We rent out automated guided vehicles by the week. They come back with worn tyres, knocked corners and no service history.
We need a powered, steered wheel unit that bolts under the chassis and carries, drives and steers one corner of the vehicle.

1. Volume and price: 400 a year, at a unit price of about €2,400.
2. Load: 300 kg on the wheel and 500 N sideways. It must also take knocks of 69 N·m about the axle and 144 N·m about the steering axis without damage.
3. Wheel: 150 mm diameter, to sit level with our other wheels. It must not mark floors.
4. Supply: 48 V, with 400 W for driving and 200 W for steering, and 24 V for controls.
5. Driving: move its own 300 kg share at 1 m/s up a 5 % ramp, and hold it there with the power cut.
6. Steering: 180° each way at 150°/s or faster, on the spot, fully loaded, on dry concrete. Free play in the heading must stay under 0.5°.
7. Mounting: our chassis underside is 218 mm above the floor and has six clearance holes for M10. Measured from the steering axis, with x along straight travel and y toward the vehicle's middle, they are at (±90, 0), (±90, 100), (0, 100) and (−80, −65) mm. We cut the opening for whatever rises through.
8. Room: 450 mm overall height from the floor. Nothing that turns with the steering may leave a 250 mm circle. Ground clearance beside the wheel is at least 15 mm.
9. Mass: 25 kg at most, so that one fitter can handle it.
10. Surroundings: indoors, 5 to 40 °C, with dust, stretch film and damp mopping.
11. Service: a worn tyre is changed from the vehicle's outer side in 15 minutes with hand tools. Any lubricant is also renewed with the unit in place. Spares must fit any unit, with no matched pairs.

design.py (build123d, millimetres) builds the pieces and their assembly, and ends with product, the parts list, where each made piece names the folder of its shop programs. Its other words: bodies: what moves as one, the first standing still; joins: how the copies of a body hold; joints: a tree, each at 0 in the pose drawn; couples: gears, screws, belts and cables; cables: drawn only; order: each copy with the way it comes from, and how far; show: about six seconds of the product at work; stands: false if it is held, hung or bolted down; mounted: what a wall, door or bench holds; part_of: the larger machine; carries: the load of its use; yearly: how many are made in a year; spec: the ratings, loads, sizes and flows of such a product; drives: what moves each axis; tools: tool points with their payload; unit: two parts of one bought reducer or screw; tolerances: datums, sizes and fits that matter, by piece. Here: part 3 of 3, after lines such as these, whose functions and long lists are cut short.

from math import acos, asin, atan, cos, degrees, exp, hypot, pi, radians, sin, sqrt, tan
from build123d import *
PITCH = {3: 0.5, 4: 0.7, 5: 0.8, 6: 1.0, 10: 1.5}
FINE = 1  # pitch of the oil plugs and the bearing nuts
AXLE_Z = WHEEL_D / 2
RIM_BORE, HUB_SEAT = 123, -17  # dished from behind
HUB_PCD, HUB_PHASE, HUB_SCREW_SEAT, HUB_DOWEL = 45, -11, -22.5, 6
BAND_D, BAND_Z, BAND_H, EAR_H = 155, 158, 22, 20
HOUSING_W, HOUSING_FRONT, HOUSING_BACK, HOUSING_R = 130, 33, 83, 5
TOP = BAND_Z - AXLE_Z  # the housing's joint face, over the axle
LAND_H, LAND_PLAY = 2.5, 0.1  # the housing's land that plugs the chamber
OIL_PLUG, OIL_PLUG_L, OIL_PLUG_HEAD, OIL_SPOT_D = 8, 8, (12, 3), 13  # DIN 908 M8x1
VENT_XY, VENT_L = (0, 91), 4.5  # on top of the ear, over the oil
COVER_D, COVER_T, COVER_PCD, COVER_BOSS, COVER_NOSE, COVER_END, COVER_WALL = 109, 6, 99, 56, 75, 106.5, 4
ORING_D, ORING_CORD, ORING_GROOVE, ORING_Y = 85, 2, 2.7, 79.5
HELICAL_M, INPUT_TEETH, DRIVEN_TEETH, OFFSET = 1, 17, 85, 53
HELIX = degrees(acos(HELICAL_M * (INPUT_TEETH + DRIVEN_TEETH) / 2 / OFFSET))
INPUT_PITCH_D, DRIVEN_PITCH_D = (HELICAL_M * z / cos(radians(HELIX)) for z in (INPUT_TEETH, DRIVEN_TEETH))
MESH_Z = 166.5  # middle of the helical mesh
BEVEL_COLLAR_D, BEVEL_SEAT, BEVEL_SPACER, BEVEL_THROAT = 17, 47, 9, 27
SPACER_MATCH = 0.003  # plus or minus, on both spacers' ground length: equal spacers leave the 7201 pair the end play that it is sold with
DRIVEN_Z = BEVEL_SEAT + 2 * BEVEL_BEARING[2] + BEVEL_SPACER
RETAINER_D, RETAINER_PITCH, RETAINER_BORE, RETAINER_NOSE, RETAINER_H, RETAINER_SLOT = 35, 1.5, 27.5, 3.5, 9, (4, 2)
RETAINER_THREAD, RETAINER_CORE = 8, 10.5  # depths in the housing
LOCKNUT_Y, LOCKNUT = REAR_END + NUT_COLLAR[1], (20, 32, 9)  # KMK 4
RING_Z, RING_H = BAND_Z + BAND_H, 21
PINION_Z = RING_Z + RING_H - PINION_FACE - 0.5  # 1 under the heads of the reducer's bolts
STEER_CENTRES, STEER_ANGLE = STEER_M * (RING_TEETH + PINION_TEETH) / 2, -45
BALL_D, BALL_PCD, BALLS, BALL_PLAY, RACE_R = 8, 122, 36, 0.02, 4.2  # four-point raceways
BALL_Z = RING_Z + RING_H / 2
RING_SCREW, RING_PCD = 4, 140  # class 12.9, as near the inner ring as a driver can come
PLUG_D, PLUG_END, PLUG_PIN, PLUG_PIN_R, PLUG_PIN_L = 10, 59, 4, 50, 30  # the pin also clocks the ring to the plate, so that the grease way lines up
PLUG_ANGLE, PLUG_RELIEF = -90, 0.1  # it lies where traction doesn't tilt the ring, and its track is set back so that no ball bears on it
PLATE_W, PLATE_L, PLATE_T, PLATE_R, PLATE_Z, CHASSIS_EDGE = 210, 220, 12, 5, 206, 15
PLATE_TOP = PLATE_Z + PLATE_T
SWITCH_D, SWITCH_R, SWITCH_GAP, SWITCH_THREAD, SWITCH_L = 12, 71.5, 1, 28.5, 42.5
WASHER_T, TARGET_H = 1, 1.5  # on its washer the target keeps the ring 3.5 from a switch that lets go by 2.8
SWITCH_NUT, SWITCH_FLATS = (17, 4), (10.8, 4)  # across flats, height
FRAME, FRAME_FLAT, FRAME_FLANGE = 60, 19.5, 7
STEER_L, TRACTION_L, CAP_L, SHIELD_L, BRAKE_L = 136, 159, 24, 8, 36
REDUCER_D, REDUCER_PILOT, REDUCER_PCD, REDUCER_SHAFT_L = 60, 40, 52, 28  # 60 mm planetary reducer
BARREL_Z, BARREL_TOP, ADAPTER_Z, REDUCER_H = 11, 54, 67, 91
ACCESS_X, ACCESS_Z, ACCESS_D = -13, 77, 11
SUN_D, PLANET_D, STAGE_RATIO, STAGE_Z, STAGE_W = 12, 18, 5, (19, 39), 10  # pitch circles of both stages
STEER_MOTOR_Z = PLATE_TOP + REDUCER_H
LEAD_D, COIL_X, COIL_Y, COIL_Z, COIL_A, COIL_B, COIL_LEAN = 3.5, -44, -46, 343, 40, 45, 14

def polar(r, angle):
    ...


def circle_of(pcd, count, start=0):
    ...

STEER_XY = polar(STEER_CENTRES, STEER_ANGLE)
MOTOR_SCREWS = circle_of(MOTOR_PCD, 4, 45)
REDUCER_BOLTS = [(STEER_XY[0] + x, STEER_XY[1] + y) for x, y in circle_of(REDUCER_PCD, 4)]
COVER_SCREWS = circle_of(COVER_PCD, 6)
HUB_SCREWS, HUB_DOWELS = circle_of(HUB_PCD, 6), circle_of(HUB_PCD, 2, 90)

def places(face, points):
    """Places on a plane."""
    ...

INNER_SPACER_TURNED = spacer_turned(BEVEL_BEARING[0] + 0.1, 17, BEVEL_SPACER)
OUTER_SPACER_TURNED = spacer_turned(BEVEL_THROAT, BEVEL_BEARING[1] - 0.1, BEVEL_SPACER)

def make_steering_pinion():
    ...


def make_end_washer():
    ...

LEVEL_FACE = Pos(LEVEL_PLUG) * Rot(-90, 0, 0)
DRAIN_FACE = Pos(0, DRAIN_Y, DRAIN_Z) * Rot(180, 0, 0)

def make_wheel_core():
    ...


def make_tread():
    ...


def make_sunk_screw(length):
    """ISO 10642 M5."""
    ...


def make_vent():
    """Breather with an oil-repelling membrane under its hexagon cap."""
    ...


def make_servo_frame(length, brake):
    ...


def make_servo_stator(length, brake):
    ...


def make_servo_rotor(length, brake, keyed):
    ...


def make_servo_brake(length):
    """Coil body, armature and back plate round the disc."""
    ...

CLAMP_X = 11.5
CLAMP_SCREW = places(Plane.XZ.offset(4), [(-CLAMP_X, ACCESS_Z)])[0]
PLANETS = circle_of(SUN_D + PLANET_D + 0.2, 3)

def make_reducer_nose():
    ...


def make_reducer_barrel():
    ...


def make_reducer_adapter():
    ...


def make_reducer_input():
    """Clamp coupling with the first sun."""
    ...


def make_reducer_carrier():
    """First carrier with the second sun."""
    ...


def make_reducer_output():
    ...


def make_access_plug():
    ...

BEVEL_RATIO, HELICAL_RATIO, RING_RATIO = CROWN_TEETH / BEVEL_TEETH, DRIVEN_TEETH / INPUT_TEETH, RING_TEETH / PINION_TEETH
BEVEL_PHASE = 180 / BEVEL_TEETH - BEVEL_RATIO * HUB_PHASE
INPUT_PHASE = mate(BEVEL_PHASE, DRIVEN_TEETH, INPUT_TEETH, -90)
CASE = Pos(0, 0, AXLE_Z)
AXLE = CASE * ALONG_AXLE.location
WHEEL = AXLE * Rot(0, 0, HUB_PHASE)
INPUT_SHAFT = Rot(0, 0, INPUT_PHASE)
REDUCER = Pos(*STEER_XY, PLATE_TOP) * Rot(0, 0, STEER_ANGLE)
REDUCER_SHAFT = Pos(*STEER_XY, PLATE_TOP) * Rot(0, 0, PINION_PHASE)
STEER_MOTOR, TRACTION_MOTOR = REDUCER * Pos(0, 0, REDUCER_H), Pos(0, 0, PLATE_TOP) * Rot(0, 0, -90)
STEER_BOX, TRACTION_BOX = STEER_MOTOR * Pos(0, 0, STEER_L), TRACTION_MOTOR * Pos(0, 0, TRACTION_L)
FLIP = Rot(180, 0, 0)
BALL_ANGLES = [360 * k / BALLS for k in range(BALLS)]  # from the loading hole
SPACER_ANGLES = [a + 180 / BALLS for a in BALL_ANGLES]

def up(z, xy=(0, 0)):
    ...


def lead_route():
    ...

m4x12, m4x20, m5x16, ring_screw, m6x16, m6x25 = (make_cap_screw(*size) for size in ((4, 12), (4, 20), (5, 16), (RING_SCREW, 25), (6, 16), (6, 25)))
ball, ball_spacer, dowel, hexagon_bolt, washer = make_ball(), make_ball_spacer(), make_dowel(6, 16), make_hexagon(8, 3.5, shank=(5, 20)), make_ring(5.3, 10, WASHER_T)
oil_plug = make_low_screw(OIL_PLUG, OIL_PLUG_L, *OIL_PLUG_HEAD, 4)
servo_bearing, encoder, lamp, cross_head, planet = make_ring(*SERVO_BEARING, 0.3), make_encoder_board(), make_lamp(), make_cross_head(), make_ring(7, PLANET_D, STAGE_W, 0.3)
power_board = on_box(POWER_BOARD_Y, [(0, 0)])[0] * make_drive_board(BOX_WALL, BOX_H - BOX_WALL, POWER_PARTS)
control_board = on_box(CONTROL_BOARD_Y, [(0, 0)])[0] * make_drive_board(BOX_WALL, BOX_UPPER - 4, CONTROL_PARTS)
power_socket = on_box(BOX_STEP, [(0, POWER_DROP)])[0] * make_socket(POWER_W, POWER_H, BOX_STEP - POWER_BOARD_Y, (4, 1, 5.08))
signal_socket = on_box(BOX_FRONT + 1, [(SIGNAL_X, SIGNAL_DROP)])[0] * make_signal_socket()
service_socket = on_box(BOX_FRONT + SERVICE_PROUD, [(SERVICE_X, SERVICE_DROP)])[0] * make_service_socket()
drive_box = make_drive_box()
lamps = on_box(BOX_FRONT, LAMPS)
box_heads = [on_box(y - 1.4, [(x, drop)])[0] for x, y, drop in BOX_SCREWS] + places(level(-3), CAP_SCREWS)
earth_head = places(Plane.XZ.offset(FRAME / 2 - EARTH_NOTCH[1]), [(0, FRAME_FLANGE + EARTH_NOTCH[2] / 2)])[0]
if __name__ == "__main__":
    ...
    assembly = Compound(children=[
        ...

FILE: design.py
        *[AXLE * up(HOUSING_BACK + COVER_T, p) * m5x16 for p in COVER_SCREWS],  # Cover screw
        up(BAND_Z) * LEVEL_FACE * oil_plug,  # Fill plug-1
        CASE * DRAIN_FACE * oil_plug,  # Drain plug-1
        up(BAND_Z + EAR_H, VENT_XY) * make_vent(),  # Breather-1
        WHEEL * make_wheel_core(),  # Wheel core-1
        WHEEL * make_tread(),  # Tread-1
        *[WHEEL * up(HUB_SCREW_SEAT, p) * FLIP * m6x16 for p in HUB_SCREWS],  # Wheel screw
        *[WHEEL * up(HUB_SEAT - 6, p) * dowel for p in HUB_DOWELS],  # Wheel dowel

        REDUCER * make_reducer_nose(),  # Reducer nose-1
        REDUCER * make_reducer_barrel(),  # Reducer barrel-1
        REDUCER * make_reducer_adapter(),  # Reducer adapter-1
        REDUCER * make_reducer_input(),  # Reducer input-1
        REDUCER * CLAMP_SCREW * m4x12,  # Reducer clamp screw-1
        REDUCER * make_reducer_carrier(),  # Reducer carrier-1
        REDUCER_SHAFT * make_reducer_output(),  # Reducer output-1
        *[shaft * up(z, p) * planet for shaft, z in zip((REDUCER_SHAFT, REDUCER), STAGE_Z) for p in PLANETS],  # Reducer planet
        REDUCER * places(Plane.XZ.offset(FRAME / 2), [(ACCESS_X, ACCESS_Z)])[0] * make_access_plug(),  # Access plug-1
        *[up(PLATE_Z - WASHER_T, p) * washer for p in REDUCER_BOLTS],  # Reducer washer
        *[up(PLATE_Z - WASHER_T, p) * FLIP * hexagon_bolt for p in REDUCER_BOLTS],  # Reducer bolt
        REDUCER_SHAFT * up(PINION_Z - PLATE_TOP) * make_steering_pinion(),  # Steering pinion-1
        REDUCER_SHAFT * up(PINION_Z - PLATE_TOP) * make_end_washer(),  # End washer-1
        REDUCER_SHAFT * up(PINION_Z - PLATE_TOP + 0.05) * FLIP * make_sunk_screw(16),  # Pinion screw-1

        STEER_MOTOR * make_servo_frame(STEER_L, True),  # Steering frame-1
        STEER_MOTOR * make_servo_stator(STEER_L, True),  # Steering stator-1
        STEER_MOTOR * make_servo_rotor(STEER_L, True, False),  # Steering rotor-1
        *[STEER_MOTOR * up(z) * servo_bearing for z in (1, STEER_L - CAP_L - SHIELD_L)],  # Steering rotor bearing
        STEER_MOTOR * make_servo_brake(STEER_L),  # Steering brake-1
        STEER_BOX * up(-10) * encoder,  # Steering encoder-1
        STEER_BOX * drive_box,  # Steering drive box-1
        STEER_BOX * power_board,  # Steering power board-1
        STEER_BOX * control_board,  # Steering control board-1
        STEER_BOX * power_socket,  # Steering power socket-1
        STEER_BOX * signal_socket,  # Steering signal socket-1
        STEER_BOX * service_socket,  # Steering service socket-1
        STEER_BOX * lamps[0] * lamp,  # Steering red lamp-1
        *[STEER_BOX * p * lamp for p in lamps[1:]],  # Steering green lamp
        *[STEER_BOX * p * cross_head for p in box_heads],  # Steering cover fixing
        STEER_MOTOR * earth_head * cross_head,  # Steering earth terminal-1

        TRACTION_MOTOR * make_servo_frame(TRACTION_L, True),  # Traction frame-1
        TRACTION_MOTOR * make_servo_stator(TRACTION_L, True),  # Traction stator-1
        INPUT_SHAFT * up(PLATE_TOP) * make_servo_rotor(TRACTION_L, True, True),  # Traction rotor-1
        *[TRACTION_MOTOR * up(z) * servo_bearing for z in (1, TRACTION_L - CAP_L - SHIELD_L)],  # Traction rotor bearing
        TRACTION_MOTOR * make_servo_brake(TRACTION_L),  # Traction brake-1
        TRACTION_BOX * up(-10) * encoder,  # Traction encoder-1
        TRACTION_BOX * drive_box,  # Traction drive box-1
        TRACTION_BOX * power_board,  # Traction power board-1
        TRACTION_BOX * control_board,  # Traction control board-1
        TRACTION_BOX * power_socket,  # Traction power socket-1
        TRACTION_BOX * signal_socket,  # Traction signal socket-1
        TRACTION_BOX * service_socket,  # Traction service socket-1
        TRACTION_BOX * lamps[0] * lamp,  # Traction red lamp-1
        *[TRACTION_BOX * p * lamp for p in lamps[1:]],  # Traction green lamp
        *[TRACTION_BOX * p * cross_head for p in box_heads],  # Traction cover fixing
        TRACTION_MOTOR * earth_head * cross_head,  # Traction earth terminal-1
        *[motor * up(FRAME_FLANGE, p) * m5x16 for motor in (STEER_MOTOR, TRACTION_MOTOR) for p in MOTOR_SCREWS],  # Motor screw
    ])


# ================================================================ product
def copies(name, count, first=1):
    return [f"{name}-{k}" for k in range(first, first + count)]


def one(*names):
    return [f"{name}-1" for name in names]


def made(name, material, finish, **more):
    return {name: {"folder": name.lower().replace(" ", "_"), "material": material, "finish": finish, **more}}


def bought(name, finish, material="steel", **more):
    return {"bought": name, "finish": finish, "material": material, **more}


def matched_length(contours):
    """A spacer's upper face, held to its lower one."""
    r = (contours[0][0][0] + contours[1][0][0]) / 4
    return {"datums": [(r, 0, 0)], "features": [{"at": (r, 0, BEVEL_SPACER), "place": SPACER_MATCH}]}


def thread(male, d, pitch, start, end):
    return {"male": male, "d": d, "pitch": pitch, "from": list(start), "to": list(end)}


BLACK, BRIGHT, RUBBER = "blackened steel", "steel", "black rubber"
C45, CRMO, CASE_STEEL, IRON, ACETAL = "steel C45", "alloy steel 42CrMo4", "case-hardening steel 16MnCr5", "ductile iron", "acetal (POM)"
STEER_SERVO = "integrated servo motor 60 mm, 48 V 200 W, 0.64 Nm, 3000 rpm, with brake, encoder and drive"
TRACTION_SERVO = "integrated servo motor 60 mm, 48 V 400 W, 1.27 Nm, 3000 rpm, with brake, encoder and drive"
PLANETARY = "planetary reducer 60 mm, two stages, 25:1, 12 arcmin"
SWITCH = "inductive proximity switch M12x1, 24 V PNP, 2 mm, with lead"
# part: finish, material, copies, grams each in the 200 W and the 400 W servo
SERVO_PARTS = {
    "frame": ("black paint", "aluminium", 1, 370, 420), "stator": ("copper", "steel", 1, 330, 560), "rotor": (BRIGHT, "steel", 1, 270, 380), "rotor bearing": (BRIGHT, "steel", 2, 30, 30),
    "encoder": ("green plastic", "FR4", 1, 6, 6), "drive box": ("#232326 paint", "aluminium", 1, 130, 130), "power board": ("green plastic", "FR4", 1, 45, 45),
    "control board": ("green plastic", "FR4", 1, 20, 20), "power socket": ("black plastic", "PA6", 1, 5, 5), "signal socket": ("#efe6d4 plastic", "PA6", 1, 2, 2),
    "service socket": ("white plastic", "PA6", 1, 1, 1), "red lamp": ("red plastic", "PC", 1, 0.2, 0.2), "green lamp": ("#4fae7a plastic", "PC", 3, 0.2, 0.2),
    "cover fixing": (BLACK, "steel", 8, 0.25, 0.25), "earth terminal": ("zinc steel", "steel", 1, 0.25, 0.25),
}
STEER_UNIT, TRACTION_UNIT = ([c for part, row in SERVO_PARTS.items() for c in copies(f"{axis} {part}", row[2])] for axis in ("Steering", "Traction"))
REDUCER_UNIT = one("Reducer nose", "Reducer barrel", "Reducer adapter", "Reducer input", "Reducer clamp screw", "Reducer carrier", "Reducer output") + copies("Reducer planet", 6)
X, Y, Z = [1, 0, 0], [0, 1, 0], [0, 0, 1]
FRONT, BELOW = [0, -1, 0], [0, 0, -1]


def put(names, way=None, travel=None, **more):
    step = {"put": one(names) if isinstance(names, str) and not names.startswith("@") else [names] if isinstance(names, str) else names, **more}
    return {**step, "from": way, "travel": travel} if way else step


def loaded(name, angle):
    """A ball or spacer goes in at the loading hole and runs round to its place."""
    step = {"put": [name], "path": [[*polar(-30, PLUG_ANGLE), 0], [0, 0, 40]]}
    return {**step, "turn": {"at": [0, 0, BALL_Z], "axis": Z, "angle": -angle if angle <= 180 else 360 - angle}} if angle else step


FILLING = sorted(zip(copies("Ball", BALLS) + copies("Ball spacer", BALLS), BALL_ANGLES + SPACER_ANGLES), key=lambda item: abs(item[1] - 180))
GEAR_KEY_WAY, HUB_CLAMP_WAY = [*polar(1, BEVEL_PHASE), 0], [*polar(1, INPUT_PHASE - 90), 0]
WHEEL_KEY_WAY = [5 * cos(radians(HUB_PHASE)), 0, -5 * sin(radians(HUB_PHASE))]
STEER_RATIO, TRACTION_RATIO = STAGE_RATIO**2 * RING_RATIO, HELICAL_RATIO * BEVEL_RATIO
STEER_TORQUE, TRACTION_TORQUE, MOTOR_SPEED = 0.64 * STEER_RATIO * 0.85, 1.27 * TRACTION_RATIO * 0.9, 3000 * 6

product = {
    "name": "Steerable AGV drive wheel module",
    "yearly": 400,
    "pieces": {
        **made("Mounting plate", "structural steel S355", BLACK),
        **made("Inner ring", CRMO, BLACK),
        **made("Loading plug", CRMO, BRIGHT),
        **made("Ring gear", CRMO, BLACK),
        **made("Steering pinion", CRMO, BRIGHT),
        **made("End washer", C45, "zinc steel"),
        **made("Carrier", IRON, BLACK),
        **made("Housing", IRON, BLACK, threads=[thread(False, RETAINER_D, RETAINER_PITCH, (0, OFFSET, TOP + LAND_H), (0, OFFSET, TOP + LAND_H - RETAINER_THREAD))]),
        **made("Input flange", C45, BLACK),
        **made("Rear cover", C45, BLACK),
        **made("Input pinion", CASE_STEEL, BRIGHT),
        **made("Input hub", CRMO, BRIGHT),
        **made("Coupling disc", ACETAL, "black plastic"),
        **made("Motor hub", C45, BRIGHT),
        **made("Driven gear", CASE_STEEL, BRIGHT),
        **made("Bevel pinion", CASE_STEEL, BRIGHT),
        **made("Bevel wheel", CASE_STEEL, BRIGHT),
        **made("Output shaft", CRMO, BRIGHT),
        **made("Output spacer", C45, BRIGHT),
        **made("Inner spacer", C45, BRIGHT),
        **made("Outer spacer", C45, BRIGHT),
        **made("Nut collar", C45, BRIGHT),
        **made("Bearing retainer", C45, BRIGHT, threads=[thread(True, RETAINER_D, RETAINER_PITCH, (0, 0, RETAINER_NOSE), (0, 0, RETAINER_H))]),
        **made("Wheel core", C45, "black paint"),
        **made("Tread", "TPU", "#e8861c plastic"),
        **made("Film scraper", "structural steel S355", "zinc steel"),
        **made("Right skirt", "aluminium", "black paint"),
        **made("Left skirt", "aluminium", "black paint"),
        "Plug pin": {"bought": f"ISO2338 {PLUG_PIN}x{PLUG_PIN_L}"},
        "Ring dowel": {"bought": "ISO2338 5x16"},
        "Carrier dowel": {"bought": "ISO2338 6x16"},
        "Wheel dowel": {"bought": "ISO2338 6x16", "finish": BLACK},
        "Ball": {"bought": f"BALL {BALL_D}"},
        "Ball spacer": bought("slewing ring spacer for 8 mm balls", "white plastic", ACETAL),
        "Ring seal": bought("slewing ring lip seal, NBR strip for a 2 mm groove, joined to 120x129", RUBBER, "rubber NBR"),
        "Input seal": bought("lip seal DIN 3760 28x38x7 FKM", RUBBER, "rubber FKM"),
        "Output seal": bought("lip seal DIN 3760 35x52x7 NBR", RUBBER, "rubber NBR"),
        "Cover O-ring": {"bought": f"ORING {ORING_D}x{ORING_CORD}", "material": "rubber NBR"},
        **{name: {"bought": f"ISO4762 {size}", "finish": BLACK} for name, size in (
            ("Inner ring screw", "M6x16"), ("Ring screw", f"M{RING_SCREW}x25"), ("Carrier screw", "M6x25"), ("Tongue screw", "M4x20"), ("Flange screw", "M4x12"), ("Hub clamp screw", "M4x12"),
            ("Cover screw", "M5x16"), ("Wheel screw", "M6x16"), ("Motor screw", "M5x16"), ("Scraper screw", "M4x8"), ("Skirt screw", "M4x8"))},
        "Reducer bolt": {"bought": "ISO4017 M5x20"},
        "Reducer washer": {"bought": "ISO7089 M5"},
        "Pinion screw": {"bought": "ISO10642 M5x16"},
        "Gear nut": {"bought": "ISO4035 M12x1"},
        "Locknut": bought("bearing nut KMK 4 with locking insert, M20x1", BRIGHT, threads=[thread(False, LOCKNUT[0], 1, (0, 0, 0), (0, 0, LOCKNUT[2]))]),
        "Home target": bought("ultra low head socket screw M5x8", "zinc steel", threads=[thread(True, 5, PITCH[5], (0, 0, 0), (0, 0, -8))]),
        "Target washer": {"bought": "ISO7089 M5"},
        **{name: bought("screw plug DIN 908 M8x1 with seal", "zinc steel", threads=[thread(True, OIL_PLUG, FINE, (0, 0, 0), (0, 0, -OIL_PLUG_L))]) for name in ("Fill plug", "Drain plug")},
        "Breather": bought("low membrane vent plug M8x1 with seal", "nickel", "brass", threads=[thread(True, OIL_PLUG, FINE, (0, 0, 0), (0, 0, -VENT_L))]),
        "Grease nipple": bought("grease nipple DIN 71412 A M6", "zinc steel", threads=[thread(True, 6, 1, (0, 0, 0), (0, 0, -5.5))]),
        "Gear key": bought("parallel key DIN 6885 A 4x4x14", BRIGHT),
        "Wheel key": bought("parallel key DIN 6885 A 8x7x18", BRIGHT),
        "Snap ring": bought("snap ring SW 25 for shafts, 1.2 thick", BLACK, "spring steel", flexible=True),
        "Bevel shim": bought("precision shim ring 27x32x0.5", BRIGHT),
        "Cone shim": bought("shim washer DIN 988 25x35x1", BRIGHT),
        "Cup shim": bought("precision shim ring 41x47x0.5", BRIGHT),
        **{f"Nose bearing {ring}": {"bought": "BEARING 6800"} for ring in ("inner", "outer")},
        **{f"Input bearing {ring}": bought("deep groove ball bearing 6805 C3, 25x37x7", BRIGHT) for ring in ("inner", "outer")},
        **{f"Bevel bearing {ring}": bought("angular contact ball bearing 7201 B, universally matchable CB, 12x32x10", BRIGHT, grams=g) for ring, g in (("inner", 15), ("outer", 21))},
        **{f"Front {ring}": bought("tapered roller bearing 32006, 30x55x17", BRIGHT, grams=g) for ring, g in (("cone", 115), ("cup", 55))},
        **{f"Rear {ring}": bought("tapered roller bearing 32005, 25x47x15", BRIGHT, grams=g) for ring, g in (("cone", 75), ("cup", 35))},
        "Home switch": bought(SWITCH, "nickel", "brass", grams=25, threads=[thread(True, SWITCH_D, 1, (0, 0, 1.5), (0, 0, SWITCH_THREAD))]),
        "Switch face": bought(SWITCH, "#3d8fd6 plastic", "PBT", grams=1),
        "Switch nut": bought("sensor locknut M12x1, 17 across flats", "nickel", "brass", threads=[thread(False, SWITCH_D, 1, (0, 0, 0), (0, 0, SWITCH_NUT[1]))]),
        "Lead plug": bought("keyed sensor plug M8, 3 poles, moulded on the lead", "black plastic", "PA6", grams=4),
        "Cable tie": bought("cable tie 3.2 mm, cut short", "white plastic", "PA6"),
        "Long cable tie": bought("cable tie 3.2 mm", "white plastic", "PA6"),
        "Reducer nose": bought(PLANETARY, "black paint", "aluminium", grams=150, threads=[thread(False, 5, PITCH[5], (*p, 0), (*p, BARREL_Z - 1.5)) for p in circle_of(REDUCER_PCD, 4, 45)]),
        "Reducer barrel": bought(PLANETARY, "#dedbd0 paint", grams=320),
        "Reducer adapter": bought(PLANETARY, "black paint", "aluminium", grams=200, threads=[thread(False, 5, PITCH[5], (*p, REDUCER_H), (*p, REDUCER_H - 12)) for p in MOTOR_SCREWS]),
        "Reducer input": bought(PLANETARY, BRIGHT, grams=120, threads=[thread(False, 4, PITCH[4], (-CLAMP_X, 0.5, ACCESS_Z), (-CLAMP_X, 11, ACCESS_Z))]),
        "Reducer clamp screw": bought(PLANETARY, BLACK, threads=[thread(True, 4, PITCH[4], (0, 0, 0), (0, 0, -12))]),
        "Reducer carrier": bought(PLANETARY, BRIGHT, grams=90),
        "Reducer output": bought(PLANETARY, BRIGHT, grams=140, threads=[thread(False, 5, PITCH[5], (0, 0, -REDUCER_SHAFT_L), (0, 0, 14 - REDUCER_SHAFT_L))]),
        "Reducer planet": bought(PLANETARY, BRIGHT, grams=15),
        "Access plug": bought("blanking plug 8 mm", "dark grey rubber", "rubber NBR"),
        **{f"Steering {part}": bought(STEER_SERVO, row[0], row[1], grams=row[3]) for part, row in SERVO_PARTS.items()},
        **{f"Traction {part}": bought(TRACTION_SERVO, row[0], row[1], grams=row[4]) for part, row in SERVO_PARTS.items()},
        "Traction brake": bought(TRACTION_SERVO, BLACK, grams=300),
        "Steering brake": bought(STEER_SERVO, BLACK, grams=300),
    },
    "bodies": {
        "frame": one("Mounting plate", "Inner ring"),
        "fork": one("Ring gear", "Ring dowel", "Home target", "Target washer", "Carrier", "Housing", "Input flange", "Input seal", "Nose bearing outer", "Input bearing outer", "Outer spacer", "Bevel shim", "Bearing retainer",
                    "Output seal", "Front cup", "Rear cup", "Cup shim", "Rear cover", "Cover O-ring", "Fill plug", "Drain plug", "Breather")
        + copies("Film scraper", 2) + copies("Scraper screw", 4) + copies("Ring seal", 2) + copies("Ring screw", 10) + copies("Carrier screw", 4) + copies("Tongue screw", 2) + copies("Carrier dowel", 2) + copies("Flange screw", 4) + copies("Bevel bearing outer", 2) + copies("Cover screw", 6),
        "wheel": one("Output shaft", "Front cone", "Output spacer", "Wheel key", "Bevel wheel", "Cone shim", "Rear cone", "Nut collar", "Locknut", "Wheel core", "Tread") + copies("Wheel screw", 6) + copies("Wheel dowel", 2),
        "bevel shaft": one("Bevel pinion", "Inner spacer", "Driven gear", "Gear key", "Gear nut") + copies("Bevel bearing inner", 2),
        "traction rotor": one("Input pinion", "Input hub", "Nose bearing inner", "Input bearing inner", "Snap ring", "Coupling disc", "Motor hub", "Hub clamp screw", "Traction rotor"),
        "steering pinion": one("Steering pinion", "End washer", "Pinion screw", "Reducer output") + copies("Reducer planet", 3),
        "planet carrier": one("Reducer carrier") + copies("Reducer planet", 3, 4),
        "steering rotor": one("Steering rotor", "Reducer input", "Reducer clamp screw"),
    },
    "joins": [
        ["Tread-1", "Wheel core-1", "overmould"],
        ["Steering rotor-1", "Reducer input-1", "clamp"],
        ["Traction rotor-1", "Motor hub-1", "clamp"],
        *[[*one(a, b), "press"] for a, b in (
            ("Plug pin", "Inner ring"), ("Ring dowel", "Carrier"), ("Input seal", "Input flange"), ("Output seal", "Housing"), ("Access plug", "Reducer adapter"),
            ("Input pinion", "Input hub"), ("Input bearing inner", "Input hub"), ("Front cone", "Output shaft"), ("Rear cone", "Output shaft"),
            ("Nose bearing outer", "Housing"), ("Front cup", "Housing"))],
        *[[c, "Ring gear-1", "press"] for c in copies("Ring seal", 2)],
        *[[c, "Housing-1", "press"] for c in copies("Carrier dowel", 2)],
        *[[c, "Output shaft-1", "press"] for c in copies("Wheel dowel", 2)],
        *[[c, "Bevel pinion-1", "press"] for c in copies("Bevel bearing inner", 2)],
    ],
    # Nothing stops the steering: its range is the full turn that the controller uses.
    "joints": [
        {"name": "steering", "type": "hinge", "on": "frame", "moves": "fork", "at": [0, 0, BALL_Z], "axis": Z, "range": [-180, 180]},
        {"name": "wheel", "type": "hinge", "on": "fork", "moves": "wheel", "at": [0, HOUSING_FRONT, AXLE_Z], "axis": Y},
        {"name": "bevel shaft", "type": "hinge", "on": "fork", "moves": "bevel shaft", "at": [0, OFFSET, AXLE_Z + DRIVEN_Z - 17], "axis": Z},
        {"name": "traction rotor", "type": "hinge", "on": "fork", "moves": "traction rotor", "at": [0, 0, RING_Z], "axis": Z},
        {"name": "steering pinion", "type": "hinge", "on": "frame", "moves": "steering pinion", "at": [*STEER_XY, PLATE_TOP], "axis": Z},
        {"name": "planet carrier", "type": "hinge", "on": "frame", "moves": "planet carrier", "at": [*STEER_XY, PLATE_TOP + STAGE_Z[1]], "axis": Z},
        {"name": "steering rotor", "type": "hinge", "on": "frame", "moves": "steering rotor", "at": [*STEER_XY, STEER_MOTOR_Z], "axis": Z},
    ],
    "couples": [
        {"follows": "bevel shaft", "drive": "wheel", "ratio": -BEVEL_RATIO, "between": one("Bevel pinion", "Bevel wheel")},
        {"follows": "traction rotor", "drive": "bevel shaft", "ratio": -HELICAL_RATIO, "between": one("Input pinion", "Driven gear")},
        {"follows": "steering pinion", "drive": "steering", "ratio": -RING_RATIO, "between": one("Steering pinion", "Ring gear")},
        {"follows": "planet carrier", "drive": "steering pinion", "ratio": STAGE_RATIO, "between": one("Reducer carrier", "Reducer planet"), "unit": True},
        {"follows": "steering rotor", "drive": "planet carrier", "ratio": STAGE_RATIO, "between": ["Reducer input-1", "Reducer planet-4"], "unit": True},
    ],
    "drives": [
        {"joint": "steering", "by": one("Steering stator", "Steering rotor"), "rated": round(STEER_TORQUE), "peak": round(3 * STEER_TORQUE), "speed": round(MOTOR_SPEED / STEER_RATIO), "brake": True},
        {"joint": "wheel", "by": one("Traction stator", "Traction rotor"), "rated": round(TRACTION_TORQUE, 1), "peak": round(3 * TRACTION_TORQUE, 1), "speed": MOTOR_SPEED / TRACTION_RATIO, "brake": True, "with": "steering"},
    ],
    "tools": [{"on": "Mounting plate-1", "at": [0, 0, PLATE_TOP], "payload_kg": 300}],
    # Rails. All come from the vehicle, whose harness ends at the sockets of the two drive boxes and at the switch's plug:
    #   48 V power, battery through the stop contactor and one fuse a drive, to each power socket: traction 10 A (36 A peak), steering 5 A (21 A peak).
    #   24 V logic, 1 A, and the field bus, to each signal socket and the sockets in each hood. The service sockets are for setting up, and stay empty.
    # Loads:
    #   each stator: the bridge on its own power board, by wires through the neck of the end cap; each encoder: its own control board, the same way.
    #   each brake, 24 V 0.3 A: brake output of its own drive; it closes when the stop contactor opens.
    #   home switch, 24 V 15 mA: its three-core lead, below, is delivered coiled and ends in a keyed plug; the vehicle's harness takes it to the home input in the steering drive's signal socket.
    # No cable crosses a joint.
    "cables": [{"d": LEAD_D, "finish": RUBBER, "through": lead_route()}],
    "order": [
        put("Housing"),
        put("Output seal", FRONT, 20),
        put(one("Front cup", "Front cone"), Y, 110),
        put("Output shaft", FRONT, 130),
        put("Output spacer", Y, 90),
        put("Wheel key", path=[WHEEL_KEY_WAY, [0, 60, 0]]),
        put("Bevel wheel", Y, 60),
        put("Cone shim", Y, 50),
        put(one("Rear cone", "Rear cup"), Y, 50),
        put("Nut collar", Y, 30),
        put("Locknut", Y, 30),
        {"group": "cover", "steps": [put("Rear cover"), put("Cup shim", FRONT, 25), put("Cover O-ring", FRONT, 15)]},
        put("@cover", Y, 40),
        put(copies("Cover screw", 6), Y, 30),
        {"group": "bevel shaft", "steps": [
            put("Bevel pinion"), put(one("Bevel bearing inner", "Bevel bearing outer"), Z, 70), put(one("Inner spacer", "Outer spacer"), Z, 60),
            put(["Bevel bearing inner-2", "Bevel bearing outer-2"], Z, 45), put("Gear key", GEAR_KEY_WAY, 15)]},
        put("Bevel shim", Z, 55),
        put("@bevel shaft", Z, 70),
        put("Bearing retainer", Z, 35),
        put(one("Nose bearing inner", "Nose bearing outer"), Z, 15),
        put("Driven gear", Z, 35),
        put("Gear nut", Z, 20),
        put(copies("Carrier dowel", 2), Z, 20),
        put("Carrier", Z, 70),
        put(copies("Carrier screw", 4), Z, 45),
        put(copies("Tongue screw", 2), Z, 35),
        {"group": "input shaft", "steps": [  # the 6805 is pressed on by its inner ring
            put("Input hub"), put("Input pinion", BELOW, 20), put(one("Input bearing inner", "Input bearing outer"), BELOW, 35), put("Snap ring", BELOW, 25)]},
        put("@input shaft", Z, 35, lead=pi * INPUT_PITCH_D / tan(radians(HELIX)), at=[0, 0, MESH_Z]),
        put("Input flange", Z, 45),
        put(copies("Flange screw", 4), Z, 35),
        put("Input seal", Z, 25),
        put("Drain plug", BELOW, 15),
        put("Breather", Z, 15),
        put("Fill plug", Y, 35),  # after the oil is filled to this hole
        put(copies("Film scraper", 2), BELOW, 40),
        put(copies("Scraper screw", 4), BELOW, 20),
        put("Ring dowel", Z, 20),
        {"group": "slewing ring", "steps": [
            put("Ring gear"), put("Ring seal", Z, 15), put(["Ring seal-2"], BELOW, 15), put("Inner ring", Z, 30), *[loaded(*item) for item in FILLING],
            put("Loading plug", [*polar(-1, PLUG_ANGLE), 0], 25), put("Plug pin", Z, 30), put("Target washer", Z, 10), put("Home target", Z, 15)]},
        put("@slewing ring", Z, 45),
        put(copies("Ring screw", 10), Z, 45),
        {"group": "plate", "steps": [
            put("Mounting plate"), put(REDUCER_UNIT, Z, 50), put(copies("Reducer washer", 4), BELOW, 30), put(copies("Reducer bolt", 4), BELOW, 35)]},
        put("@plate", Z, 40),
        put(copies("Inner ring screw", 8), Z, 30),
        put("Grease nipple", Z, 15),
        put("Steering pinion", BELOW, 35),
        put("End washer", BELOW, 15),
        put("Pinion screw", BELOW, 25),
        put("Right skirt", X, 115),
        put(copies("Skirt screw", 2), X, 20),
        put("Left skirt", [-1, 0, 0], 115),
        put(copies("Skirt screw", 2, 3), [-1, 0, 0], 20),
        put(one("Home switch", "Switch face"), Z, 25),
        *[put([nut], Z, 35) for nut in copies("Switch nut", 2)],
        put("Coupling disc", Z, 35),
        {"group": "traction motor", "steps": [put(TRACTION_UNIT + one("Traction brake")), put("Motor hub", BELOW, 35), put("Hub clamp screw", HUB_CLAMP_WAY, 25)]},
        put("@traction motor", Z, 45),  # the wheel's shaft is turned until the disc's slot lies under the tenons
        put(copies("Motor screw", 4, 5), Z, 20),
        put(STEER_UNIT + one("Steering brake"), Z, 45),
        put(copies("Motor screw", 4), Z, 20),
        # the reducer's clamp screw comes with its unit, and is tightened here through the access hole
        put("Access plug", [*polar(1, STEER_ANGLE - 90), 0], 15),
        put(copies("Wheel dowel", 2), FRONT, 25),
        {"group": "wheel", "steps": [put("Wheel core"), put("Tread", in_place="poured")]},
        put("@wheel", FRONT, 75),
        put(copies("Wheel screw", 6), FRONT, 30),
        put("Lead plug", Z, 15),
        put(copies("Cable tie", 2) + one("Long cable tie"), in_place="tied"),
    ],
    "show": [
        {"move": {"wheel": 360}, "seconds": 1.3},
        {"move": {"steering": 90, "wheel": 630}, "seconds": 1.3},
        {"move": {"steering": -90, "wheel": 1080}, "seconds": 2},
        {"move": {"steering": 0, "wheel": 720}, "seconds": 1.4},
    ],
    "tolerances": {"Inner spacer": matched_length(INNER_SPACER_TURNED), "Outer spacer": matched_length(OUTER_SPACER_TURNED)},
    "carries": [{"on": ["Tread-1"], "newtons": 3000, "way": Z}],
    "stands": False,
    "mounted": ["Mounting plate-1"],
    "part_of": "automated guided vehicle",
    "spec": {
        "grams": 21600,
        "volts": 48,
        "watts": 600,
        "loads": [{"joint": "wheel", "newton_metres": 69}, {"joint": "steering", "newton_metres": 144}, {"on": "Wheel core-1", "newtons": 500, "way": Y}],
    },
}
